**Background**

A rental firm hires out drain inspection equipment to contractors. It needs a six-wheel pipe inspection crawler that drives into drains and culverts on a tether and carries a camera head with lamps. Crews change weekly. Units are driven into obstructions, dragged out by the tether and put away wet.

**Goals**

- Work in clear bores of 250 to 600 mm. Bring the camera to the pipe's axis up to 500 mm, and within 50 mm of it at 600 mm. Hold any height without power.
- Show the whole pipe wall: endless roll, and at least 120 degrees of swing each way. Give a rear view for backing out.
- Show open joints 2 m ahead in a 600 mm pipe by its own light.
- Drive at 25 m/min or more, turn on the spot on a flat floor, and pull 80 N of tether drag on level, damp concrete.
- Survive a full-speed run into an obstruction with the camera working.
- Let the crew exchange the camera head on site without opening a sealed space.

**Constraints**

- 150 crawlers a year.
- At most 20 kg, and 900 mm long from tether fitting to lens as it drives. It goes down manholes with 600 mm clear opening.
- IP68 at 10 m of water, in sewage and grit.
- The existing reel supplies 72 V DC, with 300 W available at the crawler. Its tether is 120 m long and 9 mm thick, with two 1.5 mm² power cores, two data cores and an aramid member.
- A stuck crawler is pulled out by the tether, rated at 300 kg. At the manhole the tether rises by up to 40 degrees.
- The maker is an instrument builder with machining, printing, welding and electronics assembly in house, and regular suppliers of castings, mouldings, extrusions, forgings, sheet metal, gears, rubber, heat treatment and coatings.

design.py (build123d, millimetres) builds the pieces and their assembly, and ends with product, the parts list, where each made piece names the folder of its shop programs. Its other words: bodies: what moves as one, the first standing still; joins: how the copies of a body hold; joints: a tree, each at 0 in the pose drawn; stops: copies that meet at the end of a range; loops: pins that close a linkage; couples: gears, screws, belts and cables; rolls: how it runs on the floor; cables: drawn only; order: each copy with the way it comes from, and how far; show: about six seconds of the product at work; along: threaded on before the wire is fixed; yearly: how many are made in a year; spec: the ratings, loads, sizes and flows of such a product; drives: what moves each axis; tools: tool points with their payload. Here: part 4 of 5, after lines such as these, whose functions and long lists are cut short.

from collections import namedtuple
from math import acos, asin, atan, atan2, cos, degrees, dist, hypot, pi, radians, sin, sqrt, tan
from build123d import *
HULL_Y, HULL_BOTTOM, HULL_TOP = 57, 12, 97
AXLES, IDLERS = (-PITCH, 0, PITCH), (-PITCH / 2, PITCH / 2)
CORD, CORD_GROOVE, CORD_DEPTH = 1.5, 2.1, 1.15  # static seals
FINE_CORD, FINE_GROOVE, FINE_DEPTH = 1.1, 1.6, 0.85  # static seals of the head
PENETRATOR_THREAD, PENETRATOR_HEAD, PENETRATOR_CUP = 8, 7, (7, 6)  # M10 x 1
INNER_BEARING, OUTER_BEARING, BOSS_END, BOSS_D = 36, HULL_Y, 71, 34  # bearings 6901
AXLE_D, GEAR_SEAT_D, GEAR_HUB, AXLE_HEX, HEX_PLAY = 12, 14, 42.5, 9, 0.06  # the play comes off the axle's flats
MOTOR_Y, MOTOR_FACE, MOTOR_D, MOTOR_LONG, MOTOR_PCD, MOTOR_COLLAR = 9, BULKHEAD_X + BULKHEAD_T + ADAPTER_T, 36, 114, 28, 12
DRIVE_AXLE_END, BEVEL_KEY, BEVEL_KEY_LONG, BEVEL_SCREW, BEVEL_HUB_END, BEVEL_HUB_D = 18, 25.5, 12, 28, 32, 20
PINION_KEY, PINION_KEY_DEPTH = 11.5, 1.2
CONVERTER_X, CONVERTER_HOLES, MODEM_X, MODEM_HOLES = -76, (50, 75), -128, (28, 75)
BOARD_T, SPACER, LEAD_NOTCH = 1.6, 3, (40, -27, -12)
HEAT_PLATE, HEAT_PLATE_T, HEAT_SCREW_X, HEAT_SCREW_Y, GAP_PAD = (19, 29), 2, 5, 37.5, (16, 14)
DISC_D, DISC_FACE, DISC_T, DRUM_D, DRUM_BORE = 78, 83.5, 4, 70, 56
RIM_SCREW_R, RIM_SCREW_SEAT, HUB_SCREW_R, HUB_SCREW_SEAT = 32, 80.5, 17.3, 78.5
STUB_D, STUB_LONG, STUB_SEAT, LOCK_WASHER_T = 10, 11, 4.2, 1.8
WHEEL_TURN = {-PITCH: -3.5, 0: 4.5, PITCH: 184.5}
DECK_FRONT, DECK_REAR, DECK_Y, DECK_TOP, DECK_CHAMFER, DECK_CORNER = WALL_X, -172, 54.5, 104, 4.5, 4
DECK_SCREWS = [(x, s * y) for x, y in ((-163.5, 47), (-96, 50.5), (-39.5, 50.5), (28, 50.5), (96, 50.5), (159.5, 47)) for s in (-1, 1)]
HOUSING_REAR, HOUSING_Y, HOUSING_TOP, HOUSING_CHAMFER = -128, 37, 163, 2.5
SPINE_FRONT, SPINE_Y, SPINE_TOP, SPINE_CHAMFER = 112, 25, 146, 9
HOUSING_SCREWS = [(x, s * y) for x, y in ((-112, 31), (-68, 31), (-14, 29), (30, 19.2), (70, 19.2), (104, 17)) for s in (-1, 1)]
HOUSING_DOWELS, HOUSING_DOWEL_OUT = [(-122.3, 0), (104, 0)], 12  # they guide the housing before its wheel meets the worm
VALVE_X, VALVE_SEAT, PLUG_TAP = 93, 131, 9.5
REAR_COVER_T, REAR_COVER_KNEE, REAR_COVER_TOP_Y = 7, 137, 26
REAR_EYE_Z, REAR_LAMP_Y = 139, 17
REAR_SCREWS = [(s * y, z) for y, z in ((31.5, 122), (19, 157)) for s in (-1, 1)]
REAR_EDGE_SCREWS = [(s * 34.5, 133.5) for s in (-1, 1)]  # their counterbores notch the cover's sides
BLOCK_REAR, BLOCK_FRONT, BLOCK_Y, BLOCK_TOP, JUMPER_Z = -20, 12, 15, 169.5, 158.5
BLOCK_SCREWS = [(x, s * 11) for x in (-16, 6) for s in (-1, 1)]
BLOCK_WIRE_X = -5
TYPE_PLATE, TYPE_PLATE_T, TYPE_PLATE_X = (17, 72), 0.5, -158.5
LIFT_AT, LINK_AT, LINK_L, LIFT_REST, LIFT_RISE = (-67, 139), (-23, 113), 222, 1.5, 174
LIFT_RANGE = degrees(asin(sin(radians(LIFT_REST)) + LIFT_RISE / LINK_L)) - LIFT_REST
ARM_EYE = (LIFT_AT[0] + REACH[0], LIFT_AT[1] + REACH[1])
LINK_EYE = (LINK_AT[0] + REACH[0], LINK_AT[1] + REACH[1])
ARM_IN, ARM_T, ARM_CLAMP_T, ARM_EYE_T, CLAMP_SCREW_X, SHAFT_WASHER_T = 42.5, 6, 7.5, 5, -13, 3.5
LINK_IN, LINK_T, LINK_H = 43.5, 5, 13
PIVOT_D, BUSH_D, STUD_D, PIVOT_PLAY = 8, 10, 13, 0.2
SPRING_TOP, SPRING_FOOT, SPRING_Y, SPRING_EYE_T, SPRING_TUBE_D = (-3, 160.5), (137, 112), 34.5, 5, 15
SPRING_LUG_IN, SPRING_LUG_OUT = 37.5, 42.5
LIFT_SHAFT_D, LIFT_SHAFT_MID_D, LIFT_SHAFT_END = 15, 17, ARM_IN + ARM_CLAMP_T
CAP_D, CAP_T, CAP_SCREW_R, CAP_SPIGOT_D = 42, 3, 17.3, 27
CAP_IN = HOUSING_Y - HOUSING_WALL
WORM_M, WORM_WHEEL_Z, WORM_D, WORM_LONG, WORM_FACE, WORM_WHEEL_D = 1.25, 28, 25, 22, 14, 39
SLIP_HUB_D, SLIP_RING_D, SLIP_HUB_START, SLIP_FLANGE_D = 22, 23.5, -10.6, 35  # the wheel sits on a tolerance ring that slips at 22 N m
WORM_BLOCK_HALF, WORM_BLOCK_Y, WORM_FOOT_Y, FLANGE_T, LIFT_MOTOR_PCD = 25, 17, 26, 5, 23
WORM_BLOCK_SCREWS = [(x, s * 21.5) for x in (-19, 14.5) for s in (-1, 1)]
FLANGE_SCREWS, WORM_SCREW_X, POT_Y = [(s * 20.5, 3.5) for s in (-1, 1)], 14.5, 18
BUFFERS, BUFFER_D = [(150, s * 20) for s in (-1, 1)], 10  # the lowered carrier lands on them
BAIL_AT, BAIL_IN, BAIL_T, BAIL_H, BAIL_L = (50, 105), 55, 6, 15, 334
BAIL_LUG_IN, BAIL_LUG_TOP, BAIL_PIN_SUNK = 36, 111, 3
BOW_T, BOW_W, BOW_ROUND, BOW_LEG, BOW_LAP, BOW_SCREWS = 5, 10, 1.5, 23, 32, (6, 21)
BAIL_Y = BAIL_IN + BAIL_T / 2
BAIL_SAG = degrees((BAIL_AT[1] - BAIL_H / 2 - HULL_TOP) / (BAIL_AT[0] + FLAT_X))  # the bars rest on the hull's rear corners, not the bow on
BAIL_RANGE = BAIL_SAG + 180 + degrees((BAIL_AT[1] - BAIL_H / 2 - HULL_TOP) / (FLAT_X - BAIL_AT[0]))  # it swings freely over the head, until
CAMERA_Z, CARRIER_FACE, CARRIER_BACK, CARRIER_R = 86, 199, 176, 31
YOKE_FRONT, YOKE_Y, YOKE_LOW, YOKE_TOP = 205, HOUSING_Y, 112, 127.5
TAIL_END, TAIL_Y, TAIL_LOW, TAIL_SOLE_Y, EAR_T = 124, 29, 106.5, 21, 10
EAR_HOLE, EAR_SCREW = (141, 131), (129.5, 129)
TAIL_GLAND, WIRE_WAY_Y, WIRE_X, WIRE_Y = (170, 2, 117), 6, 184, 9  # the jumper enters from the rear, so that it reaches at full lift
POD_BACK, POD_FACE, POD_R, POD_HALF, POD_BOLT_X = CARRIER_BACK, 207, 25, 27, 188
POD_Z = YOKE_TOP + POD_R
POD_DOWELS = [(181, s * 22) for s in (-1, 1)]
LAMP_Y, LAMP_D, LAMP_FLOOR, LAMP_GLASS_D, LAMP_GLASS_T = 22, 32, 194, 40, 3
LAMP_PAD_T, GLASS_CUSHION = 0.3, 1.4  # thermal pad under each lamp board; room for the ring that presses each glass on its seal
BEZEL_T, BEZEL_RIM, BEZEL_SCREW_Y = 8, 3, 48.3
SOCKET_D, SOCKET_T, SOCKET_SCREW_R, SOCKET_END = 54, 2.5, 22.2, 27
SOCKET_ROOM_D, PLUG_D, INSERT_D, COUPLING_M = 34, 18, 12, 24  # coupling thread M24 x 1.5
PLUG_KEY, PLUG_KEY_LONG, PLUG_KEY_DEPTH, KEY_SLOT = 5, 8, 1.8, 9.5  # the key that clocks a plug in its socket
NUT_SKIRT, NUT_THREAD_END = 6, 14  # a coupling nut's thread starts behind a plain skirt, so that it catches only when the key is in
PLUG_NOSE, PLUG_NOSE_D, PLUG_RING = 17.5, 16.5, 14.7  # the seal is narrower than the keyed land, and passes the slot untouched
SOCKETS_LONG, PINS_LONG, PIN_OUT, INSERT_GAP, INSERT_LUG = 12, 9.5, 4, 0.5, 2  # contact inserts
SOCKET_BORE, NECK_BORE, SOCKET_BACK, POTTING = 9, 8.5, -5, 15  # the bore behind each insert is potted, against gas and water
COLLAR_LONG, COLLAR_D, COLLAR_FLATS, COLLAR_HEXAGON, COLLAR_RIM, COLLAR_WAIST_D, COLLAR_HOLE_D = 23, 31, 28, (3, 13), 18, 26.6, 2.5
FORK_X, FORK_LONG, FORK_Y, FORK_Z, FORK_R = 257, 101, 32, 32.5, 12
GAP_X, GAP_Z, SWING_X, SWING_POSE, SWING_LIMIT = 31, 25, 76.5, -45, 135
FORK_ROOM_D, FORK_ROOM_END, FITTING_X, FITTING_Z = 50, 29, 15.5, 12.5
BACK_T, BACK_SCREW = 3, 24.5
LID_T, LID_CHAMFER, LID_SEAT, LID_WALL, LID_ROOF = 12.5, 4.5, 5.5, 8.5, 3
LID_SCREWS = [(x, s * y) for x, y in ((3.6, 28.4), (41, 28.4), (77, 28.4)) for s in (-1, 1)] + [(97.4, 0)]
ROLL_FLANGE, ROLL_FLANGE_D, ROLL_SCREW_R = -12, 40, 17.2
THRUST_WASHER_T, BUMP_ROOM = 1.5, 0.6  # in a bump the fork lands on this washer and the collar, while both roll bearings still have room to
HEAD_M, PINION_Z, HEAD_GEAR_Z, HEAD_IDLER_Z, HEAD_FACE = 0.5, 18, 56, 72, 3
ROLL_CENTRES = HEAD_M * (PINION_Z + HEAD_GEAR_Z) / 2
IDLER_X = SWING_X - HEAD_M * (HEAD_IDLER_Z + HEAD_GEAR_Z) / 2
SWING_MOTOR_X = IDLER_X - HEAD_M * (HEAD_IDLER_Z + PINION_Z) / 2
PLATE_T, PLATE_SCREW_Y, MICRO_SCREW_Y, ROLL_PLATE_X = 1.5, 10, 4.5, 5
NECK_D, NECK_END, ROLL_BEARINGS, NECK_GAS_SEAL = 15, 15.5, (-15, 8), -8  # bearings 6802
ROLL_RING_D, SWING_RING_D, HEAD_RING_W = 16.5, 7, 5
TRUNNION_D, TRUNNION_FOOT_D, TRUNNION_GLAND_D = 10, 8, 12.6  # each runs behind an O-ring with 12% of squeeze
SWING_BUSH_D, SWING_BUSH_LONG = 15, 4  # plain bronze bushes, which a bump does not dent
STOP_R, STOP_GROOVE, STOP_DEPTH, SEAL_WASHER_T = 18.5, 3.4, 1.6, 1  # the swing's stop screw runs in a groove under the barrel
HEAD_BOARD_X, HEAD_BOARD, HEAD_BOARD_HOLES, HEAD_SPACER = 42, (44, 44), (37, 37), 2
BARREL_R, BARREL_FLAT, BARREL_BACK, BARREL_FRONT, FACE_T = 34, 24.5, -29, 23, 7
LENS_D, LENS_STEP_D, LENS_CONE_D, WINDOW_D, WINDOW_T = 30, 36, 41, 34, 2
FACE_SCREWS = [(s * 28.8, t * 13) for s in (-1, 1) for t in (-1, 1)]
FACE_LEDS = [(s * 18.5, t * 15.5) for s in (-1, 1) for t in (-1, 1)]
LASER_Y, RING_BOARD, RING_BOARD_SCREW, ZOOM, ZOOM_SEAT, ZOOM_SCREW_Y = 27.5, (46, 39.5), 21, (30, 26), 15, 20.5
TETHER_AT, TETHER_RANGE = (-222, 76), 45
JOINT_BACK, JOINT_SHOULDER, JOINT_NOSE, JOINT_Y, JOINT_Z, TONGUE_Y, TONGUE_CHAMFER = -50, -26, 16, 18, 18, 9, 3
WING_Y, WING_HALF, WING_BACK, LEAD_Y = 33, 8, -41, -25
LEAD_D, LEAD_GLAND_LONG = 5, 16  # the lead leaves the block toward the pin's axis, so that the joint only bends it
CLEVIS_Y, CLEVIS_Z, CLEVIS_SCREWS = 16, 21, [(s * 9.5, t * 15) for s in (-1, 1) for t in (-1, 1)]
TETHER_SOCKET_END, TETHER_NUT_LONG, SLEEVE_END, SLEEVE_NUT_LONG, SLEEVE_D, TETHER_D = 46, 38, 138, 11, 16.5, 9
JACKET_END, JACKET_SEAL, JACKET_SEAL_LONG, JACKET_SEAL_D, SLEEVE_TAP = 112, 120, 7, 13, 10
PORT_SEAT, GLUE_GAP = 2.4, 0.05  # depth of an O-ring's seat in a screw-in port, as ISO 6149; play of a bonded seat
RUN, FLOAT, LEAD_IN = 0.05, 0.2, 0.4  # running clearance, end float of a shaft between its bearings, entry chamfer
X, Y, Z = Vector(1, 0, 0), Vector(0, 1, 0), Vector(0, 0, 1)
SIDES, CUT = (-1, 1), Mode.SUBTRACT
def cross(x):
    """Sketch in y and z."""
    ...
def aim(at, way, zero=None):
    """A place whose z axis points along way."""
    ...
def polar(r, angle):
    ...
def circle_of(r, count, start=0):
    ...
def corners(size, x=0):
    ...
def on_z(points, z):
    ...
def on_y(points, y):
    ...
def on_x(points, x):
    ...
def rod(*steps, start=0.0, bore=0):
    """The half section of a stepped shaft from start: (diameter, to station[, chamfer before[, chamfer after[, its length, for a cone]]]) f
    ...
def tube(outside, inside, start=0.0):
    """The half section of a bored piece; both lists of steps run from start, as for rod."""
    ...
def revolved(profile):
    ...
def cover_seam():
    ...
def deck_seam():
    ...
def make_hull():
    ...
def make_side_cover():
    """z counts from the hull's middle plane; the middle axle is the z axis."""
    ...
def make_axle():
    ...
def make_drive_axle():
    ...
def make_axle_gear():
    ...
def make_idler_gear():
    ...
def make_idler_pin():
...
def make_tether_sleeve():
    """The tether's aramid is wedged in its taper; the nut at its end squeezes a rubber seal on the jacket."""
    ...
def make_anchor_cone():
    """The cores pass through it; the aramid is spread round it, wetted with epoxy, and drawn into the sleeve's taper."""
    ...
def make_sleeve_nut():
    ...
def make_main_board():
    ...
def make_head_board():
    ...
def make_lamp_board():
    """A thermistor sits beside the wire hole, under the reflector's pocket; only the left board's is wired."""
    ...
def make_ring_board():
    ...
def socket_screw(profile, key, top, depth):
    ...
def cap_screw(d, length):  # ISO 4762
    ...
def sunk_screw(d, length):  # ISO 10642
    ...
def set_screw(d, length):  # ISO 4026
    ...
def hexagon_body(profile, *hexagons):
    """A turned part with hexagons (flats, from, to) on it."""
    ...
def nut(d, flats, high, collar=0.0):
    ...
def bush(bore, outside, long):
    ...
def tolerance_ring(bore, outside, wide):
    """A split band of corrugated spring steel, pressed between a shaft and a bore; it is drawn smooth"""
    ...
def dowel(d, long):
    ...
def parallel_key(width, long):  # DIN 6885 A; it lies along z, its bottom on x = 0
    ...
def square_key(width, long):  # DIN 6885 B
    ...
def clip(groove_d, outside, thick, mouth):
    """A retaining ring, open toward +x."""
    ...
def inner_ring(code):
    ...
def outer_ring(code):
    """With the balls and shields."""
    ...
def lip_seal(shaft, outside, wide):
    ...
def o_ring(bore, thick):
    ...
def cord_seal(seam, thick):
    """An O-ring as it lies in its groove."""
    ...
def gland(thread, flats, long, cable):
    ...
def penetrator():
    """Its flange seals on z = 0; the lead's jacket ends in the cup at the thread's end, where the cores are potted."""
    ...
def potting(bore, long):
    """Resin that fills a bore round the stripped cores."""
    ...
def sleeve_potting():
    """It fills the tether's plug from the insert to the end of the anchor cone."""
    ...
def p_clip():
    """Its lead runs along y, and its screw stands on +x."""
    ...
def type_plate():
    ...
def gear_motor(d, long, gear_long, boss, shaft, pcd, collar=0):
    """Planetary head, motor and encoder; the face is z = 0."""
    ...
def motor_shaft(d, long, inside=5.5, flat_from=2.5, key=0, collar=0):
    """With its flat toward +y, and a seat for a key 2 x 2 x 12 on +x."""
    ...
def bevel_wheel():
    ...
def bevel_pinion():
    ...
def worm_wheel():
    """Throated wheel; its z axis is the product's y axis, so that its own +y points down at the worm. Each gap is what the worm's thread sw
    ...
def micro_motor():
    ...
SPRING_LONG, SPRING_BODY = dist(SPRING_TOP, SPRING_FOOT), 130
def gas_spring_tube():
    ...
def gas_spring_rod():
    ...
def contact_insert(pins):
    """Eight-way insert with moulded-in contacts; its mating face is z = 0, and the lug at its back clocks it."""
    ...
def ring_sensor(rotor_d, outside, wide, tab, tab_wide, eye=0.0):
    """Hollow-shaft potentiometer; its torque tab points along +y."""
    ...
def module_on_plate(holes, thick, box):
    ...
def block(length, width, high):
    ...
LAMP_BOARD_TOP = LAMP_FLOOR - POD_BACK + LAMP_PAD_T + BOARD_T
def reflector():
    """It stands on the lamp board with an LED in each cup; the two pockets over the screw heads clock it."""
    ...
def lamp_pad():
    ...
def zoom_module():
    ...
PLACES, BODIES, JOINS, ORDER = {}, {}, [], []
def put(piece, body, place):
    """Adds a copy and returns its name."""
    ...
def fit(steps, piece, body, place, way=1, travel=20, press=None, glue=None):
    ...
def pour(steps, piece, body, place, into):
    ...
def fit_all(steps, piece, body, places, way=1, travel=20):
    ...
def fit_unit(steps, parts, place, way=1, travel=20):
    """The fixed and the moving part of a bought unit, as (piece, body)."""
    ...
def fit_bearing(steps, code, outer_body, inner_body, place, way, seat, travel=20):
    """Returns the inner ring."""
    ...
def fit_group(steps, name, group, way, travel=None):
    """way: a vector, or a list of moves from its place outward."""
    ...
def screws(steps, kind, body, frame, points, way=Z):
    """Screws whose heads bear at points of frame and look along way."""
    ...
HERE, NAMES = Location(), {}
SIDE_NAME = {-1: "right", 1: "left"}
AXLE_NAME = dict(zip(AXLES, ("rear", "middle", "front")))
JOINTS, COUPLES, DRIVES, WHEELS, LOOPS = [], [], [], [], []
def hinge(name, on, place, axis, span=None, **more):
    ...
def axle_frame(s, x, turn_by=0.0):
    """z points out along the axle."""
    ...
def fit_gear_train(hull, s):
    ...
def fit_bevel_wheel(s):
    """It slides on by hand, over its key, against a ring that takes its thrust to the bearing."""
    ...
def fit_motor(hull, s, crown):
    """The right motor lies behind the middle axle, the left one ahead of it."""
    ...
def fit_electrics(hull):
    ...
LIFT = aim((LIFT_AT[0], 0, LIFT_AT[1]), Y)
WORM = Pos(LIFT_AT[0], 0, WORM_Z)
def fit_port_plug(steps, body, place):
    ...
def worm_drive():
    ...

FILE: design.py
def lift_housing():
    steps, rear, top, wheel, shaft = [], [], [], [], []
    fit(steps, "Lift housing", "frame", HERE)
    cover = fit(rear, "Rear cover", "frame", HERE)
    for piece, y in (("Rear camera", 0), ("Rear lamp", -REAR_LAMP_Y), ("Rear lamp", REAR_LAMP_Y)):
        fit(rear, piece, "frame", aim((HOUSING_REAR - REAR_COVER_T + 1.5, y, REAR_EYE_Z), X), glue=cover)
    fit(rear, "Rear cover seal", "frame", cross(HOUSING_REAR - CORD_DEPTH / 2).location, 1, 30)
    fit_group(steps, "rear cover set", rear, -X, 30)
    screws(steps, "Cap screw M3x8", "frame", HERE, on_x(REAR_SCREWS + REAR_EDGE_SCREWS, HOUSING_REAR - REAR_COVER_T + 3.5), -X)
    holder = fit(top, "Gland block", "frame", HERE)
    fit(top, "Wire grommet", "frame", Pos(BLOCK_WIRE_X, 0, SPINE_TOP), -1, 10, press=holder)
    fit(top, "O-ring 13x1.5", "frame", Pos(BLOCK_WIRE_X, 0, SPINE_TOP + CORD_DEPTH / 2), -1, 10)
    fit(top, "Gland M16", "frame", aim((BLOCK_FRONT, 0, JUMPER_Z), X))
    fit_group(steps, "gland block set", top, Z, 30)
    screws(steps, "Cap screw M3x20", "frame", HERE, on_z(BLOCK_SCREWS[:2], BLOCK_TOP - 9.5))
    screws(steps, "Cap screw M3x25", "frame", HERE, on_z(BLOCK_SCREWS[2:], BLOCK_TOP - 3.5))
    fit(steps, "Valve core", "frame", Pos(VALVE_X, 0, VALVE_SEAT))
    fit_port_plug(steps, "frame", Pos(VALVE_X, 0, SPINE_TOP))
    hub = fit(wheel, "Slip hub", "lift", LIFT)
    fit(wheel, "Magnet", "lift", LIFT * Pos(*LIMIT_MAGNET, SLIP_HUB_START), -1, 8, glue=hub)
    ring = fit(wheel, "Lift tolerance ring", "lift", LIFT * Pos(0, 0, -WORM_FACE / 2), 1, 40, press=hub)
    gear = fit(wheel, "Worm wheel", "lift", LIFT, 1, 40, press=ring)
    _, rotor = fit_unit(wheel, [("Lift potentiometer", "frame"), ("Lift potentiometer rotor", "lift")], LIFT * Pos(0, 0, POT_Y), 1, 15)
    JOINS.append([rotor, hub, "clamp"])
    fit_group(steps, "worm wheel set", wheel, -Z, 60)
    NAMES["lift shaft"] = fit(shaft, "Lift shaft", "lift", LIFT)
    fit(shaft, "Key 4x4x25", "lift", LIFT * Pos(LIFT_SHAFT_D / 2 - 2.5, 0, HUB_KEY), X, 10)
    fit_group(steps, "lift shaft set", shaft, -Y, 95)
    for s in SIDES:
        frame, group = aim((LIFT_AT[0], 0, LIFT_AT[1]), s * Y, -s * X), []
        cap = fit(group, "Bearing cap", "frame", frame)
        for way in (1, -1):  # the outer one keeps the water out, the inner one the gas in
            fit(group, "Lift shaft seal", "frame", frame * aim((0, 0, CAP_SEALS + 3), way * Z), -way, 15, press=cap)
        JOINS.append([fit_bearing(group, "6802", "frame", "lift", frame * Pos(0, 0, CAP_IN), -1, cap), NAMES["lift shaft"], "press"])
        fit(group, "O-ring 27x1", "frame", frame * Pos(0, 0, HOUSING_Y - 0.42), -1, 15)
        fit_group(steps, SIDE_NAME[s] + " bearing cap set", group, s * Y, 30)
        screws(steps, "Countersunk screw M3x8", "frame", frame, on_z(CAP_SCREWS, HOUSING_Y + CAP_T))
    COUPLES.append({"follows": "worm", "drive": "lift", "ratio": -WORM_WHEEL_Z, "between": [NAMES["worm"], gear]})
    return steps


def fit_deck():
    steps = []
    NAMES["deck"] = fit(steps, "Deck", "frame", HERE)
    for point in on_z(HOUSING_DOWELS, DECK_TOP + HOUSING_DOWEL_OUT - 18):
        fit(steps, "Dowel 3x18", "frame", Pos(point), press=NAMES["deck"])
    for point in on_z(BUFFERS, DECK_TOP):
        fit(steps, "Buffer", "frame", Pos(point), glue=NAMES["deck"])
    fit(steps, "Type plate", "frame", Pos(TYPE_PLATE_X, 0, DECK_TOP), glue=NAMES["deck"])
    fit_group(steps, "worm drive", worm_drive(), Z, 40)
    screws(steps, "Cap screw M4x12", "frame", WORM, on_z(WORM_BLOCK_SCREWS, WORM_FOOT + 6))
    fit(steps, "Lift housing seal", "frame", Pos(0, 0, DECK_TOP - CORD_DEPTH / 2), 1, 40)
    fit_group(steps, "lift housing set", lift_housing(), Z, 40)
    screws(steps, "Cap screw M3x12", "frame", HERE, on_z(HOUSING_SCREWS, HULL_TOP), -Z)
    fit(ORDER, "Deck seal", "frame", Pos(0, 0, HULL_TOP - CORD_DEPTH / 2), 1, 10)
    fit_group(ORDER, "deck set", steps, Z, 30)
    screws(ORDER, "Cap screw M4x10", "frame", HERE, on_z(DECK_SCREWS, DECK_TOP - 4.2))


POD = aim((POD_BACK, 0, POD_Z), X)
SOCKET = aim((CARRIER_FACE, 0, CAMERA_Z), X)


def fit_plug_parts(steps, body, frame, face, plug):
    fit(steps, "O-ring 14x1.5", body, frame * Pos(0, 0, face - PLUG_RING), -1, 15)
    fit(steps, "Key 3x3x8", body, frame * Pos(PLUG_D / 2 - PLUG_KEY_DEPTH, 0, face - PLUG_KEY), frame.x_axis.direction, 10, press=plug)


def lamp_pod():
    """The boards are turned so that no LED lies over a wire way."""
    steps, floor = [], LAMP_FLOOR - POD_BACK
    pod = fit(steps, "Lamp pod", "carrier", POD)
    for s in SIDES:
        lamp = POD * Rot(0, 0, 90 - 90 * s) * Pos(LAMP_Y, 0, 0)
        fit(steps, "Lamp pad", "carrier", lamp * Pos(0, 0, floor))
        fit(steps, "Lamp board", "carrier", lamp * Pos(0, 0, floor + LAMP_PAD_T))
        screws(steps, "Cap screw M2x6", "carrier", lamp, on_z(circle_of(LAMP_SCREW_R, 2, 90), LAMP_BOARD_TOP))
        fit(steps, "Reflector", "carrier", lamp * Pos(0, 0, LAMP_BOARD_TOP), glue=pod)
        fit(steps, "O-ring 34x1.5", "carrier", lamp * Pos(0, 0, POD_LONG - CORD_DEPTH / 2))
        fit(steps, "Lamp glass", "carrier", lamp * Pos(0, 0, POD_LONG))
        fit(steps, "O-ring 36x2", "carrier", lamp * Pos(0, 0, POD_LONG + LAMP_GLASS_T + GLASS_CUSHION / 2))
    fit(steps, "Bezel", "carrier", POD * Pos(0, 0, POD_LONG))
    screws(steps, "Cap screw M3x10", "carrier", POD, [(s * BEZEL_SCREW_Y, 0, POD_LONG + BEZEL_RIM) for s in SIDES])
    return steps


def carrier():
    steps, coupling = [], []
    body = fit(steps, "Carrier", "carrier", HERE)
    for s in SIDES:
        fit(steps, "Arm stud", "carrier", aim((ARM_EYE[0], s * TAIL_Y, ARM_EYE[1]), s * Y))
        fit(steps, "Link stud", "carrier", aim((LINK_EYE[0], s * YOKE_Y, LINK_EYE[1]), s * Y, Z))
        screws(steps, "Cap screw M2.5x6", "carrier", HERE, on_y([EAR_SCREW], s * TAIL_Y), s * Y)
        fit(steps, "O-ring 8x1.5", "carrier", Pos(WIRE_X, s * WIRE_Y, YOKE_TOP - CORD_DEPTH / 2))
    for point in on_z(POD_DOWELS, YOKE_TOP - 4.5):
        fit(steps, "Dowel 3x8", "carrier", Pos(point), press=body)
    fit(steps, "Gland M16", "carrier", aim(TAIL_GLAND, -X), 1, 55)
    fit(steps, "Lamp driver", "carrier", aim((SOCKET_FLOOR, 0, CAMERA_Z), X), 1, 30, glue=body)
    socket = fit(coupling, "Camera socket", "carrier", SOCKET)
    fit(coupling, "Socket insert", "carrier", SOCKET * aim((0, 0, SOCKET_SHOULDER + SOCKETS_LONG), -Z), -1, 35, glue=socket)
    pour(coupling, "Camera socket potting", "carrier", SOCKET * Pos(0, 0, SOCKET_BACK), socket)
    fit(coupling, "O-ring 31.5x1.5", "carrier", SOCKET * Pos(0, 0, -2.5), -1, 10)
    fit_group(steps, "camera socket set", coupling, X, 20)
    screws(steps, "Cap screw M3x8", "carrier", SOCKET, on_z(SOCKET_SCREWS, SOCKET_T))
    fit_group(steps, "lamp pod set", lamp_pod(), Z, 30)
    fit(steps, "Cap screw M6x25", "carrier", Pos(POD_BOLT_X, 0, POD_Z + POD_BOLT_SEAT), 1, 65)
    fit_port_plug(steps, "carrier", Pos(POD_BOLT_X, 0, POD_Z + POD_R))
    return steps


def fit_arm(s):
    side, group = SIDE_NAME[s], []
    frame, out = aim((LIFT_AT[0], s * ARM_IN, LIFT_AT[1]), -Y), lambda point, y: aim((point[0], s * y, point[1]), s * Y)
    fit(ORDER, "Key 4x4x7", "lift", LIFT * Pos(LIFT_SHAFT_D / 2 - 2.5, 0, s * ARM_KEY), X, 10, glue=NAMES["lift shaft"])  # with retaining compound, since the arm's keyway runs on
    arm = fit(group, f"{side.capitalize()} arm", "lift", frame)
    fit(group, "Bush 8x10x5", "lift", out(ARM_EYE, ARM_IN), press=arm)
    fit_group(ORDER, side + " arm set", group, s * Y, 20)
    fit(ORDER, "Shaft washer", "lift", out(LIFT_AT, ARM_IN + ARM_CLAMP_T))
    screws(ORDER, "Countersunk screw M5x12", "lift", HERE, on_y([LIFT_AT], s * (ARM_IN + ARM_CLAMP_T + SHAFT_WASHER_DISH)), s * Y)
    screws(ORDER, "Cap screw M4x16", "lift", frame, [(CLAMP_SCREW_X, CLAMP_TOP, -s * ARM_CLAMP_T / 2)], Y)
    JOINS.append([arm, NAMES["lift shaft"], "clamp"])


def fit_linkage(s):
    side, spring, link = SIDE_NAME[s], [], []
    out = lambda point, y, zero=None: aim((point[0], s * y, point[1]), s * Y, zero)
    fit(ORDER, "Pivot washer", "carrier", out(ARM_EYE, TAIL_Y + ARM_STUD_END))
    screws(ORDER, "Countersunk screw M4x10", "carrier", HERE, on_y([ARM_EYE], s * (TAIL_Y + ARM_STUD_END + 3)), s * Y)
    # gas spring
    line = Vector(SPRING_FOOT[0] - SPRING_TOP[0], 0, SPRING_FOOT[1] - SPRING_TOP[1]).normalized()
    top, foot = out(SPRING_TOP, SPRING_Y, line), out(SPRING_FOOT, SPRING_Y, line)
    spring.append({"put": [put("Gas spring tube", side + " spring", top), put("Gas spring rod", side + " spring rod", foot)]})
    fit(spring, "Spring sleeve", "lift", out(SPRING_TOP, ARM_IN) * Rot(180, 0, 0), -1, 15)
    fit_group(ORDER, side + " spring set", spring, [-X * 8, Z * 3 - X * 12, Z * 80])
    screws(ORDER, "Countersunk screw M4x25", "lift", HERE, on_y([SPRING_TOP], s * (ARM_IN + ARM_T)), s * Y)
    for piece, under in (("Washer M4", 0), ("Lock nut M4", 0.8)):
        ORDER.append({"put": [put(piece, "lift", out(SPRING_TOP, SPRING_Y - SPRING_EYE_T / 2 - PIVOT_PLAY - under) * Rot(180, 0, 0))], "path": [[0, -s * 9, 0], [0, 0, 30]]})
    fit(ORDER, "Spring pin", "frame", out(SPRING_FOOT, SPRING_LUG_OUT) * Rot(180, 0, 0), -1, 30, press=NAMES["deck"])
    fit(ORDER, "E-clip 5", "frame", out(SPRING_FOOT, SPRING_LUG_OUT - CLIP_AT - 0.75, -Z), Z, 12)
    raised = polar(hypot(*ARM_SPRING), degrees(atan2(ARM_SPRING[1], ARM_SPRING[0])) + LIFT_RANGE)
    hinge(side + " spring", "lift", top, -Y, [-65, 0])
    JOINTS.append({"name": side + " spring rod", "type": "slide", "on": side + " spring", "moves": side + " spring rod", "at": list(foot.position), "axis": list(line),
                   "range": [0, dist((LIFT_AT[0] + raised[0], LIFT_AT[1] + raised[1]), SPRING_FOOT) - SPRING_LONG]})
    LOOPS.append({"between": [side + " spring rod", "frame"], "at": list(foot.position), "axis": list(Y)})
    # lower link
    fit(ORDER, "Link stud", "frame", out(LINK_AT, HOUSING_Y, Z))
    frame = aim((LINK_AT[0], s * (LINK_IN + LINK_T / 2) + LINK_T / 2, LINK_AT[1]), -Y) * Rot(0, 0, LIFT_REST)
    bar = fit(link, "Lower link", side + " link", frame)
    for point in (LINK_AT, LINK_EYE):
        fit(link, "Bush 8x10x5", side + " link", out(point, LINK_IN), press=bar)
    fit_group(ORDER, side + " link set", link, s * Y, 25)
    for point, body in ((LINK_AT, "frame"), (LINK_EYE, "carrier")):
        fit(ORDER, "Washer M6", body, out(point, HOUSING_Y + LINK_STUD_END))
        fit(ORDER, "Thin nut M6", body, out(point, HOUSING_Y + LINK_STUD_END + 1.6))
    hinge(side + " link", "frame", frame, -Y, [0, LIFT_RANGE])
    LOOPS.append({"between": [side + " link", "carrier"], "at": list(out(LINK_EYE, LINK_IN).position), "axis": list(Y)})


HEAD = Pos(FORK_X, 0, CAMERA_Z)
NECK = HEAD * aim((0, 0, 0), X)
LOOK = Vector(*polar(1, SWING_POSE), 0)
BARREL = HEAD * aim((SWING_X, 0, 0), LOOK, Z.cross(LOOK))


def fill_barrel(steps):
    """The barrel hangs open in the fork, so that its lead is threaded through the trunnion and plugged in before the face ring goes on."""
    face, frame = [], BARREL * Pos(0, 0, BARREL_FRONT)
    fit(steps, "Zoom module", "camera swing", BARREL, 1, 50)
    screws(steps, "Cap screw M2x6", "camera swing", BARREL, [(s * ZOOM_SCREW_Y, s * 9, ZOOM_SEAT + 1.5) for s in SIDES])
    fit(steps, "Face seal", "camera swing", frame * Pos(0, 0, -FINE_DEPTH / 2), 1, 10)
    ring = fit(face, "Face ring", "camera swing", frame)
    fit(face, "Lens window", "camera swing", frame, -1, 10, glue=ring)
    for point in on_z(FACE_LEDS, 2.4):
        fit(face, "LED lens", "camera swing", frame * Pos(point), 1, 10, glue=ring)
    for s in SIDES:
        fit(face, "Laser", "camera swing", frame * Pos(s * LASER_Y, 0, -5), -1, 12, glue=ring)
    fit(face, "Ring board", "camera swing", frame * Pos(0, 0, -BOARD_T), -1, 10)
    screws(face, "Cap screw M2x5", "camera swing", frame, on_z(RING_BOARD_SCREWS, -BOARD_T), -Z)
    fit_group(steps, "face ring set", face, LOOK, 15)
    screws(steps, "Cap screw M2.5x10", "camera swing", frame, on_z(FACE_SCREWS, FACE_T - 2))


def head_motor(face, body):
    """A gear motor on its plate, with its pinion."""
    steps = []
    fit(steps, "Motor plate", "camera roll", face)
    case, shaft = fit_unit(steps, [("Head motor", "camera roll"), ("Head motor shaft", body)], face, -1, 10)
    screws(steps, "Countersunk screw M1.6x3", "camera roll", face, [(s * MICRO_SCREW_Y, 0, PLATE_T) for s in SIDES])
    NAMES[body] = fit(steps, "Head pinion", body, face * Pos(0, 0, 2), 1, 10, glue=shaft)
    hinge(body, "camera roll", face, face.z_axis.direction)
    return steps, [case, shaft]


def roll_unit():
    steps, housing, neck, bridge = [], [], [], []
    fit(steps, "Back plate", "camera roll", HEAD)
    seat = fit(housing, "Roll housing", "camera roll", NECK)
    fit_bearing(housing, "6802", "camera roll", "carrier", NECK * Pos(0, 0, ROLL_BEARINGS[0]), -1, seat)
    fit(housing, "Neck seal", "camera roll", NECK * aim((0, 0, ROLL_BEARINGS[0]), -Z), 1, 10, press=seat)
    fit(housing, "Neck gas seal", "camera roll", NECK * Pos(0, 0, NECK_GAS_SEAL), 1, 15, press=seat)
    fit(housing, "O-ring 26x1.1", "camera roll", NECK * Pos(0, 0, -1.25), 1, 10)
    fit_group(steps, "roll housing set", housing, -X, 15)
    screws(steps, "Cap screw M2.5x12", "camera roll", NECK, on_z(ROLL_SCREWS, ROLL_FLANGE), -Z)
    shaft = fit(neck, "Neck", "carrier", NECK)
    fit(neck, "Pin insert", "carrier", NECK * Pos(0, 0, NECK_FACE - NECK_PINS), -1, 25, glue=shaft)
    pour(neck, "Neck potting", "carrier", NECK * Pos(0, 0, NECK_SHOULDER), shaft)
    fit_plug_parts(neck, "carrier", NECK, NECK_FACE, shaft)
    stator, _ = fit_unit(neck, [("Slip ring", "carrier"), ("Slip ring rotor", "camera roll")], NECK * Pos(0, 0, NECK_END - 14))
    JOINS.append([stator, shaft, "glue"])
    fit(neck, "Collar", "carrier", NECK * Pos(0, 0, COLLAR_BACK), 1, 70)
    fit(neck, "Thrust washer", "carrier", NECK * Pos(0, 0, COLLAR_BACK + COLLAR_LONG), 1, 45)
    fit_group(steps, "neck set", neck, -X, 45)
    clutch = fit(steps, "Roll tolerance ring", "carrier", NECK * Pos(0, 0, ROLL_RING_END - HEAD_RING_W), 1, 25, press=shaft)
    gear = fit(steps, "Roll gear", "carrier", NECK, 1, 25, press=clutch)
    seat = fit(bridge, "Roll bridge", "camera roll", NECK)
    fit_bearing(bridge, "6802", "camera roll", "carrier", NECK * Pos(0, 0, ROLL_BEARINGS[1]), 1, seat)
    fit_group(steps, "roll bridge set", bridge, X, 20)
    screws(steps, "Cap screw M2.5x10", "camera roll", NECK, on_z(BRIDGE_SCREWS, BRIDGE_SCREW_SEAT))
    fit(steps, "Circlip 15", "carrier", NECK * Pos(0, 0, CIRCLIP_X) * Rot(0, 0, 90), 1, 12)
    motor, drive = head_motor(HEAD * aim((ROLL_PLATE_X + PLATE_T, 0, ROLL_CENTRES), -X), "roll pinion")
    fit_group(steps, "roll motor set", motor, X, 20)
    screws(steps, "Cap screw M2x6", "camera roll", NECK, on_z(ROLL_PLATE_SCREWS, ROLL_PLATE_X + PLATE_T))
    fit(steps, "O-ring 53x1.1", "camera roll", NECK * Pos(0, 0, -FINE_DEPTH / 2), 1, 35)
    COUPLES.append({"follows": "roll pinion", "drive": "camera roll", "ratio": -HEAD_GEAR_Z / PINION_Z, "between": [NAMES["roll pinion"], gear]})
    DRIVES.append({"joint": "camera roll", "by": drive, "rated": 0.55, "peak": 0.85, "speed": 39})
    return steps


def camera_head():
    steps = []
    pivot = {s: HEAD * aim((SWING_X, 0, 0), s * Z) for s in SIDES}
    fork = fit(steps, "Fork", "camera roll", HEAD)
    for s in SIDES:
        fit(steps, "O-ring 10x1.5", "camera roll", pivot[s] * Pos(0, 0, FORK_Z - 5.1), 1, 10)
        fit(steps, "Bush 10x15x4", "camera roll", pivot[s] * Pos(0, 0, FORK_Z - SWING_BUSH_LONG), press=fork)
    barrel = fit(steps, "Barrel", "camera swing", BARREL, X, 75)
    trunnion = fit(steps, "Trunnion", "camera swing", pivot[1], 1, 25, press=barrel)
    wheel, frame = [], pivot[-1] * Rot(0, 0, 180 / HEAD_GEAR_Z - SWING_POSE)
    gear = fit(wheel, "Swing gear", "camera swing", frame)
    fit(wheel, "O-ring 7x1", "camera swing", frame * Pos(0, 0, SWING_FOOT_SEAL), -1, 15)
    clutch = fit(wheel, "Swing tolerance ring", "camera swing", frame * Pos(0, 0, SWING_RING), -1, 10, press=gear)
    JOINS.append([clutch, barrel, "press"])
    fit_group(steps, "swing gear set", wheel, -Z, 25)
    fit(steps, "Sealing washer", "camera roll", HEAD * aim((*STOP_SCREW, -FORK_Z), -Z), 1, 10)
    screws(steps, "Cap screw M3x10", "camera roll", HEAD, [(*STOP_SCREW, -FORK_Z - SEAL_WASHER_T)], -Z)
    fill_barrel(steps)
    _, rotor = fit_unit(steps, [("Swing potentiometer", "camera roll"), ("Swing potentiometer rotor", "camera swing")], pivot[1] * Pos(0, 0, FORK_Z) * Rot(0, 0, 180), 1, 10)
    screws(steps, "Cap screw M2x6", "camera roll", HEAD, [(*SENSOR_SCREW, FORK_Z + 1.5)])
    JOINS.append([rotor, trunnion, "clamp"])
    face, stud = HEAD * aim((SWING_MOTOR_X, 0, -FORK_Z), -Z, Y), HEAD * aim((IDLER_X, 0, -FORK_Z), -Z)
    motor, drive = head_motor(face, "swing pinion")
    fit_group(steps, "swing motor set", motor, -Z, 30)
    screws(steps, "Cap screw M2x6", "camera roll", face, [(s * PLATE_SCREW_Y, 0, PLATE_T) for s in SIDES])
    idler = fit(steps, "Swing idler", "swing idler", stud * Pos(0, 0, 0.1), 1, 10)
    fit(steps, "Shoulder screw", "camera roll", stud, 1, 15)
    hinge("swing idler", "camera roll", stud, Z)
    board_holes = corners(HEAD_BOARD_HOLES, HEAD_BOARD_X)
    fit_all(steps, "Spacer M2x2", "camera roll", [HEAD * Pos(*p, FORK_Z) for p in board_holes])
    fit(steps, "Head board", "camera roll", HEAD * Pos(HEAD_BOARD_X, 0, FORK_Z + HEAD_SPACER))
    screws(steps, "Cap screw M2x8", "camera roll", HEAD, on_z(board_holes, FORK_Z + HEAD_SPACER + BOARD_T))
    for piece, s in (("Fill valve", 1), ("Pressure indicator", -1)):
        fit(steps, piece, "camera roll", HEAD * aim((FITTING_X, -FORK_Y, s * FITTING_Z), -Y))
    fit_group(steps, "roll unit", roll_unit(), -X, 35)
    screws(steps, "Cap screw M3x8", "camera roll", HEAD, on_x(BACK_SCREWS, -BACK_T), -X)
    for s in SIDES:
        lid, frame = [], HEAD * aim((0, 0, s * FORK_Z), s * Z)
        fit(lid, "Fork cover", "camera roll", frame)
        fit(lid, "Fork cover seal", "camera roll", frame * Pos(0, 0, FINE_DEPTH / 2), -1, 10)
        fit_group(steps, ("lower", "upper")[s > 0] + " fork cover set", lid, s * Z, 20)
        screws(steps, "Cap screw M2.5x10", "camera roll", frame, on_z(LID_SCREWS, LID_SEAT))
    COUPLES.append({"follows": "swing idler", "drive": "camera swing", "ratio": -HEAD_GEAR_Z / HEAD_IDLER_Z, "between": [idler, gear]})
    COUPLES.append({"follows": "swing pinion", "drive": "swing idler", "ratio": HEAD_IDLER_Z / PINION_Z, "between": [NAMES["swing pinion"], idler]})
    DRIVES.append({"joint": "camera swing", "by": drive, "rated": 0.5, "peak": 0.8, "speed": 39})
    return steps

TETHER = Pos(TETHER_AT[0], 0, TETHER_AT[1])
TETHER_PLUG = TETHER * aim((JOINT_BACK, 0, 0), -X)


def fit_tether():
    body, joint, plug = "tether joint", [], []
    fit(ORDER, "Tether clevis", "frame", TETHER, -X, 30)
    screws(ORDER, "Cap screw M5x20", "frame", TETHER, on_x(CLEVIS_SCREWS, CLEVIS_SEAT), -X)
    fit(joint, "Tether block", body, TETHER)
    fit(joint, "Gland M12", body, TETHER * aim((JOINT_SHOULDER, LEAD_Y, 0), X))
    fit(joint, "Screw plug", body, TETHER * aim((TETHER_PORT_X, TETHER_PORT_Y, 0), Y))
    fit(joint, "O-ring 17.5x2", body, TETHER_PLUG * Pos(0, 0, -PORT_SEAT / 2), 1, 10)
    socket = fit(joint, "Tether socket", body, TETHER_PLUG)
    fit(joint, "Pin insert", body, TETHER_PLUG * aim((0, 0, TETHER_PINS), -Z), -1, 35, glue=socket)
    pour(joint, "Tether socket potting", body, TETHER_PLUG * Pos(0, 0, TETHER_PINS - PINS_LONG - POTTING), socket)
    fit_group(ORDER, "tether block set", joint, -X, 45)
    pin = TETHER * aim((0, CLEVIS_Y, 0), -Y, -Z)
    fit(ORDER, "Tether pin", "frame", pin, -1, 45)
    fit(ORDER, "E-clip 8", "frame", pin * Pos(0, 0, 2 * CLEVIS_Y + 0.22), Z, 30)
    sleeve = fit(plug, "Tether sleeve", body, TETHER_PLUG)
    fit(plug, "Anchor cone", body, TETHER_PLUG, -1, 40, glue=sleeve)
    fit(plug, "Socket insert", body, TETHER_PLUG * Pos(0, 0, TETHER_SOCKETS), -1, 20, glue=sleeve)
    pour(plug, "Sleeve potting", body, TETHER_PLUG, sleeve)
    fit(plug, "Jacket seal", body, TETHER_PLUG * Pos(0, 0, JACKET_SEAL), 1, 25)
    fit(plug, "Sleeve nut", body, TETHER_PLUG)
    fit_plug_parts(plug, body, TETHER_PLUG, TETHER_SOCKET_END, sleeve)
    fit_group(ORDER, "tether plug", plug, -X, 30)
    fit(ORDER, "Tether nut", body, TETHER_PLUG * Pos(0, 0, TETHER_SOCKET_END - NUT_THREAD_END), 1, 125)


BAIL = Pos(BAIL_AT[0], 0, BAIL_AT[1]) * Rot(0, -BAIL_SAG, 0)


def fit_bail():
    steps = []
    fit(steps, "Bail bow", "bail", BAIL * Pos(BOW_LEG_END, 0, -BAIL_H / 2))
    for s in SIDES:
        fit(steps, "Bail bar", "bail", BAIL * aim((0, s * BAIL_Y + BAIL_T / 2, 0), -Y), Z)
        for run, seat, kind in zip(BOW_SCREWS, BAR_SEATS, ("Button screw M3x12", "Button screw M3x10")):
            screws(steps, kind, "bail", BAIL, [(BOW_LEG_END - run, s * BAIL_Y, seat)])
    fit_group(ORDER, "bail set", steps, Z, 100)
    for s in SIDES:
        fit(ORDER, "Bail pin", "frame", aim((BAIL_AT[0], s * (DECK_Y - BAIL_PIN_SUNK), BAIL_AT[1]), s * Y), 1, 30)


def fit_wheel(s, x):
    body, frame, group = f"{SIDE_NAME[s]} {AXLE_NAME[x]} wheel", axle_frame(s, x, WHEEL_TURN[x] + 180 * (s > 0)), []
    fit(ORDER, "Hub", body, frame, 1, 15)
    fit(group, "Wheel disc", body, frame)
    WHEELS.append([body, fit(group, "Tyre", body, frame, -1, 25)])
    fit(group, "Rim ring", body, frame, -1, 10)
    screws(group, "Cap screw M3x18", body, frame, on_z(RIM_SCREWS, RIM_SCREW_SEAT))
    fit_group(ORDER, body + " set", group, s * Y, 30)
    screws(ORDER, "Button screw M4x6", body, frame, on_z(HUB_SCREWS, HUB_SCREW_SEAT))
    if not x:
        fit(ORDER, "Wheel stub", body, frame)
    kind, seat = ("Button screw M4x12", HUB_SCREW_SEAT) if x else ("Cap screw M4x20", DISC_FACE + STUB_SEAT)
    fit(ORDER, "Wedge-lock washer", body, frame * Pos(0, 0, seat))
    screws(ORDER, kind, body, frame, [(0, 0, seat + LOCK_WASHER_T)])


def put_together():
    hull = fit(ORDER, "Hull", "frame", HERE)
    for s in SIDES:
        fit_gear_train(hull, s)
    for s, crown in [(s, fit_bevel_wheel(s)) for s in SIDES]:
        fit_motor(hull, s, crown)
    fit_electrics(hull)
    hinge("lift", "frame", LIFT, -Y, [0, LIFT_RANGE])
    hinge("carrier", "lift", Pos(ARM_EYE[0], 0, ARM_EYE[1]), Y, [0, LIFT_RANGE])
    hinge("camera roll", "carrier", NECK, X)
    hinge("camera swing", "camera roll", BARREL, Z, [-SWING_LIMIT - SWING_POSE, SWING_LIMIT - SWING_POSE])
    hinge("bail", "frame", BAIL, Y, [0, BAIL_RANGE], holds_by="hand")
    hinge("tether joint", "frame", TETHER, Y, [0, TETHER_RANGE], holds_by="load", after={"bail": 90})
    fit_deck()
    fit_arm(1)
    fit_group(ORDER, "carrier set", carrier(), [-Y * 7, X * 120])
    fit_arm(-1)
    for s in SIDES:
        fit_linkage(s)
    fit_group(ORDER, "camera head", camera_head(), X, 40)
    fit_tether()
    fit_bail()
    for s in SIDES:
        for x in AXLES:
            fit_wheel(s, x)


put_together()


def copies(piece, shape):
    return [place * shape for place in PLACES[piece]]


if __name__ == "__main__":
    assembly = Compound(children=[
        *copies("Hull", make_hull()),  # Hull
        *copies("Axle", make_axle()),  # Axle
        *copies("Axle gear", make_axle_gear()),  # Axle gear
        *copies("Drive axle", make_drive_axle()),  # Drive axle
        *copies("Idler gear", make_idler_gear()),  # Idler gear
        *copies("Idler pin", make_idler_pin()),  # Idler pin
        *copies("Side cover", make_side_cover()),  # Side cover
        *copies("Motor bulkhead", make_motor_bulkhead()),  # Motor bulkhead
        *copies("Motor adapter", make_motor_adapter()),  # Motor adapter
        *copies("Gear cover", make_gear_cover()),  # Gear cover
        *copies("Heat plate", make_heat_plate()),  # Heat plate
        *copies("Main board", make_main_board()),  # Main board
        *copies("Deck", make_deck()),  # Deck
        *copies("Worm block", make_worm_block()),  # Worm block
        *copies("Motor flange", make_motor_flange()),  # Motor flange
        *copies("Worm", make_worm()),  # Worm
        *copies("Lift housing", make_lift_housing()),  # Lift housing
        *copies("Rear cover", make_rear_cover()),  # Rear cover
        *copies("Gland block", make_gland_block()),  # Gland block
        *copies("Port plug", make_port_plug()),  # Port plug
        *copies("Slip hub", make_slip_hub()),  # Slip hub
        *copies("Lift shaft", make_lift_shaft()),  # Lift shaft
        *copies("Bearing cap", make_bearing_cap()),  # Bearing cap
        *copies("Left arm", make_left_arm()),  # Left arm
        *copies("Shaft washer", make_shaft_washer()),  # Shaft washer
        *copies("Carrier", make_carrier()),  # Carrier
        *copies("Arm stud", make_arm_stud()),  # Arm stud
        *copies("Link stud", make_link_stud()),  # Link stud
        *copies("Camera socket", make_camera_socket()),  # Camera socket
        *copies("Lamp pod", make_lamp_pod()),  # Lamp pod
        *copies("Lamp board", make_lamp_board()),  # Lamp board
        *copies("Bezel", make_bezel()),  # Bezel
        *copies("Right arm", make_right_arm()),  # Right arm
        *copies("Pivot washer", make_pivot_washer()),  # Pivot washer
        *copies("Spring sleeve", make_spring_sleeve()),  # Spring sleeve
        *copies("Spring pin", make_spring_pin()),  # Spring pin
        *copies("Lower link", make_lower_link()),  # Lower link
        *copies("Fork", make_fork()),  # Fork
        *copies("Barrel", make_barrel()),  # Barrel
        *copies("Face ring", make_face_ring()),  # Face ring
        *copies("Ring board", make_ring_board()),  # Ring board
        *copies("Trunnion", make_trunnion()),  # Trunnion
        *copies("Swing gear", make_swing_gear()),  # Swing gear
        *copies("Motor plate", make_motor_plate()),  # Motor plate
        *copies("Head pinion", make_head_pinion()),  # Head pinion
        *copies("Swing idler", make_swing_idler()),  # Swing idler
        *copies("Head board", make_head_board()),  # Head board
        *copies("Back plate", make_back_plate()),  # Back plate
        *copies("Roll housing", make_roll_housing()),  # Roll housing
        *copies("Neck", make_neck()),  # Neck
        *copies("Collar", make_collar()),  # Collar
        *copies("Roll gear", make_roll_gear()),  # Roll gear
        *copies("Roll bridge", make_roll_bridge()),  # Roll bridge
        *copies("Fork cover", make_fork_cover()),  # Fork cover
        *copies("Tether clevis", make_tether_clevis()),  # Tether clevis
        *copies("Tether block", make_tether_block()),  # Tether block
        *copies("Tether socket", make_tether_socket()),  # Tether socket
        *copies("Tether pin", make_tether_pin()),  # Tether pin
        *copies("Tether sleeve", make_tether_sleeve()),  # Tether sleeve
        *copies("Anchor cone", make_anchor_cone()),  # Anchor cone
        *copies("Sleeve nut", make_sleeve_nut()),  # Sleeve nut
        *copies("Tether nut", make_tether_nut()),  # Tether nut
        *copies("Bail bow", make_bail_bow()),  # Bail bow
        *copies("Bail bar", make_bail_bar()),  # Bail bar
        *copies("Bail pin", make_bail_pin()),  # Bail pin
        *copies("Hub", make_hub()),  # Hub
        *copies("Wheel disc", make_wheel_disc()),  # Wheel disc
        *copies("Tyre", make_tyre()),  # Tyre
        *copies("Rim ring", make_rim_ring()),  # Rim ring
        *copies("Wheel stub", make_wheel_stub()),  # Wheel stub
        *copies("Bearing 6901 outer ring", outer_ring("6901")),  # Bearing 6901 outer ring
        *copies("Bearing 6901 inner ring", inner_ring("6901")),  # Bearing 6901 inner ring
        *copies("Key 4x4x10", parallel_key(4, 10)),  # Key 4x4x10
        *copies("Bearing 608 outer ring", outer_ring("608")),  # Bearing 608 outer ring
        *copies("Bearing 608 inner ring", inner_ring("608")),  # Bearing 608 inner ring
        *copies("Axle seal", lip_seal(12, 22, 4)),  # Axle seal
        *copies("Outer axle seal", lip_seal(12, 19, 3)),  # Outer axle seal
        *copies("Side cover seal", cord_seal(cover_seam(), CORD)),  # Side cover seal
        *copies("Countersunk screw M4x12", sunk_screw(4, 12)),  # Countersunk screw M4x12
        *copies("Bevel wheel", bevel_wheel()),  # Bevel wheel
        *copies("Distance ring", bush(AXLE_D + 0.1, 15, INNER_BEARING - BEVEL_HUB_END)),  # Distance ring
        *copies("Key 4x4x12", parallel_key(4, BEVEL_KEY_LONG)),  # Key 4x4x12
        *copies("Set screw M4x4", set_screw(4, 4)),  # Set screw M4x4
        *copies("Drive motor", gear_motor(MOTOR_D, MOTOR_LONG, 42, 20, 8, MOTOR_PCD, MOTOR_COLLAR)),  # Drive motor
        *copies("Drive motor shaft", motor_shaft(8, 18, key=PINION_KEY, collar=MOTOR_COLLAR)),  # Drive motor shaft
        *copies("Key 2x2x12", parallel_key(2, 12)),  # Key 2x2x12
        *copies("Cap screw M3x10", cap_screw(3, 10)),  # Cap screw M3x10
        *copies("Bevel pinion", bevel_pinion()),  # Bevel pinion
        *copies("Bearing 3903 outer ring", outer_ring("3903")),  # Bearing 3903 outer ring
        *copies("Bearing 3903 inner ring", inner_ring("3903")),  # Bearing 3903 inner ring
        *copies("Cap screw M3x16", cap_screw(3, 16)),  # Cap screw M3x16
        *copies("Cap screw M4x16", cap_screw(4, 16)),  # Cap screw M4x16
        *copies("Desiccant", block(70, 18, 30)),  # Desiccant
        *copies("Gap pad", block(*GAP_PAD, SPACER - HEAT_PLATE_T + 0.2)),  # Gap pad
        *copies("Converter", module_on_plate(CONVERTER_HOLES, 2, (56, 66, 14))),  # Converter
        *copies("Cap screw M3x8", cap_screw(3, 8)),  # Cap screw M3x8
        *copies("Spacer M3x3", bush(3.2, 6, SPACER)),  # Spacer M3x3
        *copies("Line modem", module_on_plate(MODEM_HOLES, BOARD_T, (30, 62, 10))),  # Line modem
        *copies("P-clip", p_clip()),  # P-clip
        *copies("Cap screw M4x8", cap_screw(4, 8)),  # Cap screw M4x8
        *copies("Penetrator", penetrator()),  # Penetrator
        *copies("Lead potting", potting(*PENETRATOR_CUP)),  # Lead potting
        *copies("Camera socket potting", potting(SOCKET_BORE, SOCKET_SHOULDER - SOCKET_BACK)),  # Camera socket potting
        *copies("Neck potting", potting(NECK_BORE, POTTING)),  # Neck potting
        *copies("Tether socket potting", potting(SOCKET_BORE, POTTING)),  # Tether socket potting
        *copies("Sleeve potting", sleeve_potting()),  # Sleeve potting
        *copies("Type plate", type_plate()),  # Type plate
        *copies("Gland M12", gland(12, 14, LEAD_GLAND_LONG, LEAD_D)),  # Gland M12
        *copies("Bearing 71902 outer ring", outer_ring("71902")),  # Bearing 71902 outer ring
        *copies("Bearing 71902 inner ring", inner_ring("71902")),  # Bearing 71902 inner ring
        *copies("Lift motor", gear_motor(28, 82, 35, 14, 6, LIFT_MOTOR_PCD)),  # Lift motor
        *copies("Lift motor shaft", motor_shaft(6, 18)),  # Lift motor shaft
        *copies("Countersunk screw M3x10", sunk_screw(3, 10)),  # Countersunk screw M3x10
        *copies("Set screw M4x8", set_screw(4, 8)),  # Set screw M4x8
        *copies("Limit sensor", dowel(3, 9)),  # Limit sensor
        *copies("Dowel 3x18", dowel(3, 18)),  # Dowel 3x18
        *copies("Buffer", revolved(rod((BUFFER_D, TAIL_LOW - DECK_TOP - 0.3, 0, 0.5)))),  # Buffer
        *copies("Cap screw M4x12", cap_screw(4, 12)),  # Cap screw M4x12
        *copies("Lift housing seal", cord_seal(housing_seam(), CORD)),  # Lift housing seal
        *copies("Rear camera", revolved(rod((15.9, 24, 0.3, 0.5)))),  # Rear camera
        *copies("Rear lamp", revolved(rod((11.9, 12, 0.3, 0.5)))),  # Rear lamp
        *copies("Rear cover seal", cord_seal(rear_seam(), CORD)),  # Rear cover seal
        *copies("Wire grommet", revolved(tube([(10.3, 8.5)], [(5.5, 8.5, 0.5, 1.9)]))),  # Wire grommet
        *copies("O-ring 13x1.5", o_ring(13, 1.5)),  # O-ring 13x1.5
        *copies("Gland M16", gland(16, 18, 19, TETHER_D)),  # Gland M16
        *copies("Cap screw M3x20", cap_screw(3, 20)),  # Cap screw M3x20
        *copies("Cap screw M3x25", cap_screw(3, 25)),  # Cap screw M3x25
        *copies("Valve core", hexagon_body(rod((5, 0, 0.5), (9, 1), (6.9, 4.5, 0, 0.4), (1.6, 6), start=-6), (6, 1, 4.5))),  # Valve core
        *copies("O-ring 9.5x2", o_ring(9.5, 2)),  # O-ring 9.5x2
        *copies("Magnet", dowel(3, 2)),  # Magnet
        *copies("Lift tolerance ring", tolerance_ring(SLIP_HUB_D, SLIP_RING_D, WORM_FACE)),  # Lift tolerance ring
        *copies("Worm wheel", worm_wheel()),  # Worm wheel
        *copies("Lift potentiometer", ring_sensor(26, 32, 6, 34.5, TAB_SLOT - RUN)),  # Lift potentiometer
        *copies("Lift potentiometer rotor", bush(SLIP_HUB_D - 0.04, 26, 6)),  # Lift potentiometer rotor
        *copies("Key 4x4x25", parallel_key(4, 25)),  # Key 4x4x25
        *copies("Bearing 6802 outer ring", outer_ring("6802")),  # Bearing 6802 outer ring
        *copies("Bearing 6802 inner ring", inner_ring("6802")),  # Bearing 6802 inner ring
        *copies("Lift shaft seal", lip_seal(15, 21, 3)),  # Lift shaft seal
        *copies("O-ring 27x1", o_ring(27, 1)),  # O-ring 27x1
        *copies("Countersunk screw M3x8", sunk_screw(3, 8)),  # Countersunk screw M3x8
        *copies("Cap screw M3x12", cap_screw(3, 12)),  # Cap screw M3x12
        *copies("Deck seal", cord_seal(deck_seam(), CORD)),  # Deck seal
        *copies("Cap screw M4x10", cap_screw(4, 10)),  # Cap screw M4x10
        *copies("Key 4x4x7", square_key(4, 7)),  # Key 4x4x7
        *copies("Bush 8x10x5", bush(PIVOT_D, BUSH_D, 5)),  # Bush 8x10x5
        *copies("Countersunk screw M5x12", sunk_screw(5, 12)),  # Countersunk screw M5x12
        *copies("Cap screw M2.5x6", cap_screw(2.5, 6)),  # Cap screw M2.5x6
        *copies("O-ring 8x1.5", o_ring(8, 1.5)),  # O-ring 8x1.5
        *copies("Dowel 3x8", dowel(3, 8)),  # Dowel 3x8
        *copies("Lamp driver", block(22.1, 12.6, 8.5)),  # Lamp driver
        *copies("Socket insert", contact_insert(pins=False)),  # Socket insert
        *copies("O-ring 31.5x1.5", o_ring(31.5, 1.5)),  # O-ring 31.5x1.5
        *copies("Cap screw M2x6", cap_screw(2, 6)),  # Cap screw M2x6
        *copies("Reflector", reflector()),  # Reflector
        *copies("Lamp pad", lamp_pad()),  # Lamp pad
        *copies("O-ring 34x1.5", o_ring(34, 1.5)),  # O-ring 34x1.5
        *copies("Lamp glass", revolved(rod((LAMP_GLASS_D, LAMP_GLASS_T)))),  # Lamp glass
        *copies("O-ring 36x2", o_ring(36, 2)),  # O-ring 36x2
        *copies("Cap screw M6x25", cap_screw(6, 25)),  # Cap screw M6x25
        *copies("Countersunk screw M4x10", sunk_screw(4, 10)),  # Countersunk screw M4x10
        *copies("Gas spring tube", gas_spring_tube()),  # Gas spring tube
        *copies("Gas spring rod", gas_spring_rod()),  # Gas spring rod
        *copies("Countersunk screw M4x25", sunk_screw(4, 25)),  # Countersunk screw M4x25
        *copies("Washer M4", bush(4.3, 9, 0.8)),  # Washer M4
        *copies("Lock nut M4", nut(4, 7, 3.2, 1.8)),  # Lock nut M4
        *copies("E-clip 5", clip(5, 11, 0.7, 4.1)),  # E-clip 5
        *copies("Washer M6", bush(6.4, 12, 1.6)),  # Washer M6
        *copies("Thin nut M6", nut(6, 10, 3.2)),  # Thin nut M6
        *copies("O-ring 10x1.5", o_ring(10, 1.5)),  # O-ring 10x1.5
        *copies("Bush 10x15x4", bush(TRUNNION_D, SWING_BUSH_D, SWING_BUSH_LONG)),  # Bush 10x15x4
        *copies("Thrust washer", bush(18.2, 28, THRUST_WASHER_T)),  # Thrust washer
        *copies("Zoom module", zoom_module()),  # Zoom module
        *copies("Face seal", cord_seal(face_seam(), FINE_CORD)),  # Face seal
        *copies("Lens window", revolved(rod((WINDOW_D, WINDOW_T)))),  # Lens window
        *copies("LED lens", revolved([(0, 0), (2.97, 0), (2.97, 2.2), (2.2, 3.3), (1.1, 3.9), (0, 4)])),  # LED lens
        *copies("Laser", revolved(rod((4, 10, 0.2, 0.4)))),  # Laser
        *copies("Cap screw M2x5", cap_screw(2, 5)),  # Cap screw M2x5
        *copies("Cap screw M2.5x10", cap_screw(2.5, 10)),  # Cap screw M2.5x10
        *copies("O-ring 7x1", o_ring(7, 1)),  # O-ring 7x1
        *copies("Swing tolerance ring", tolerance_ring(SWING_RING_D, TRUNNION_FOOT_D, HEAD_RING_W)),  # Swing tolerance ring
        *copies("Sealing washer", bush(3.1, 7, SEAL_WASHER_T)),  # Sealing washer
        *copies("Swing potentiometer", ring_sensor(13.6, 19, 4, 15.5, 6, -SENSOR_SCREW[1])),  # Swing potentiometer
        *copies("Swing potentiometer rotor", revolved(tube([(13.6, 4)], [(11.56, 4)], 0.4))),  # Swing potentiometer rotor
        *copies("Head motor", micro_motor()),  # Head motor
        *copies("Head motor shaft", motor_shaft(3, 5, 3, 1)),  # Head motor shaft
        *copies("Countersunk screw M1.6x3", sunk_screw(1.6, 3)),  # Countersunk screw M1.6x3
        *copies("Shoulder screw", socket_screw(rod((3, 0, 0.4), (4 - RUN, 5), (7, 7.5, 0, 0.3), start=-4), 2, 7.5, 1.5)),  # Shoulder screw
        *copies("Spacer M2x2", bush(2.2, 4, HEAD_SPACER)),  # Spacer M2x2
        *copies("Cap screw M2x8", cap_screw(2, 8)),  # Cap screw M2x8
        *copies("Fill valve", hexagon_body(rod((8, 0, 0.6), (17, 1.5, 0, 0.4), (13.8, 5, 0, 0.6), (7.6, 6.5), (10.3, 17, 0.4, 0.7), start=-7), (12, 1.5, 5), (9, 6.5, 17))),  # Fill valve
        *copies("Pressure indicator", hexagon_body([*rod((8, 0, 0.6), (16, 1), (16, 4.5, 0, 0.9), start=-7)[:-1], (3, 4.5), (3, 3), (0, 3)], (14, 1, 4.5))),  # Pressure indicator
        *copies("Neck seal", lip_seal(18, 24, 4)),  # Neck seal
        *copies("Neck gas seal", lip_seal(15, 24, 4)),  # Neck gas seal
        *copies("Roll tolerance ring", tolerance_ring(NECK_D, ROLL_RING_D, HEAD_RING_W)),  # Roll tolerance ring
        *copies("O-ring 26x1.1", o_ring(26, 1.1)),  # O-ring 26x1.1
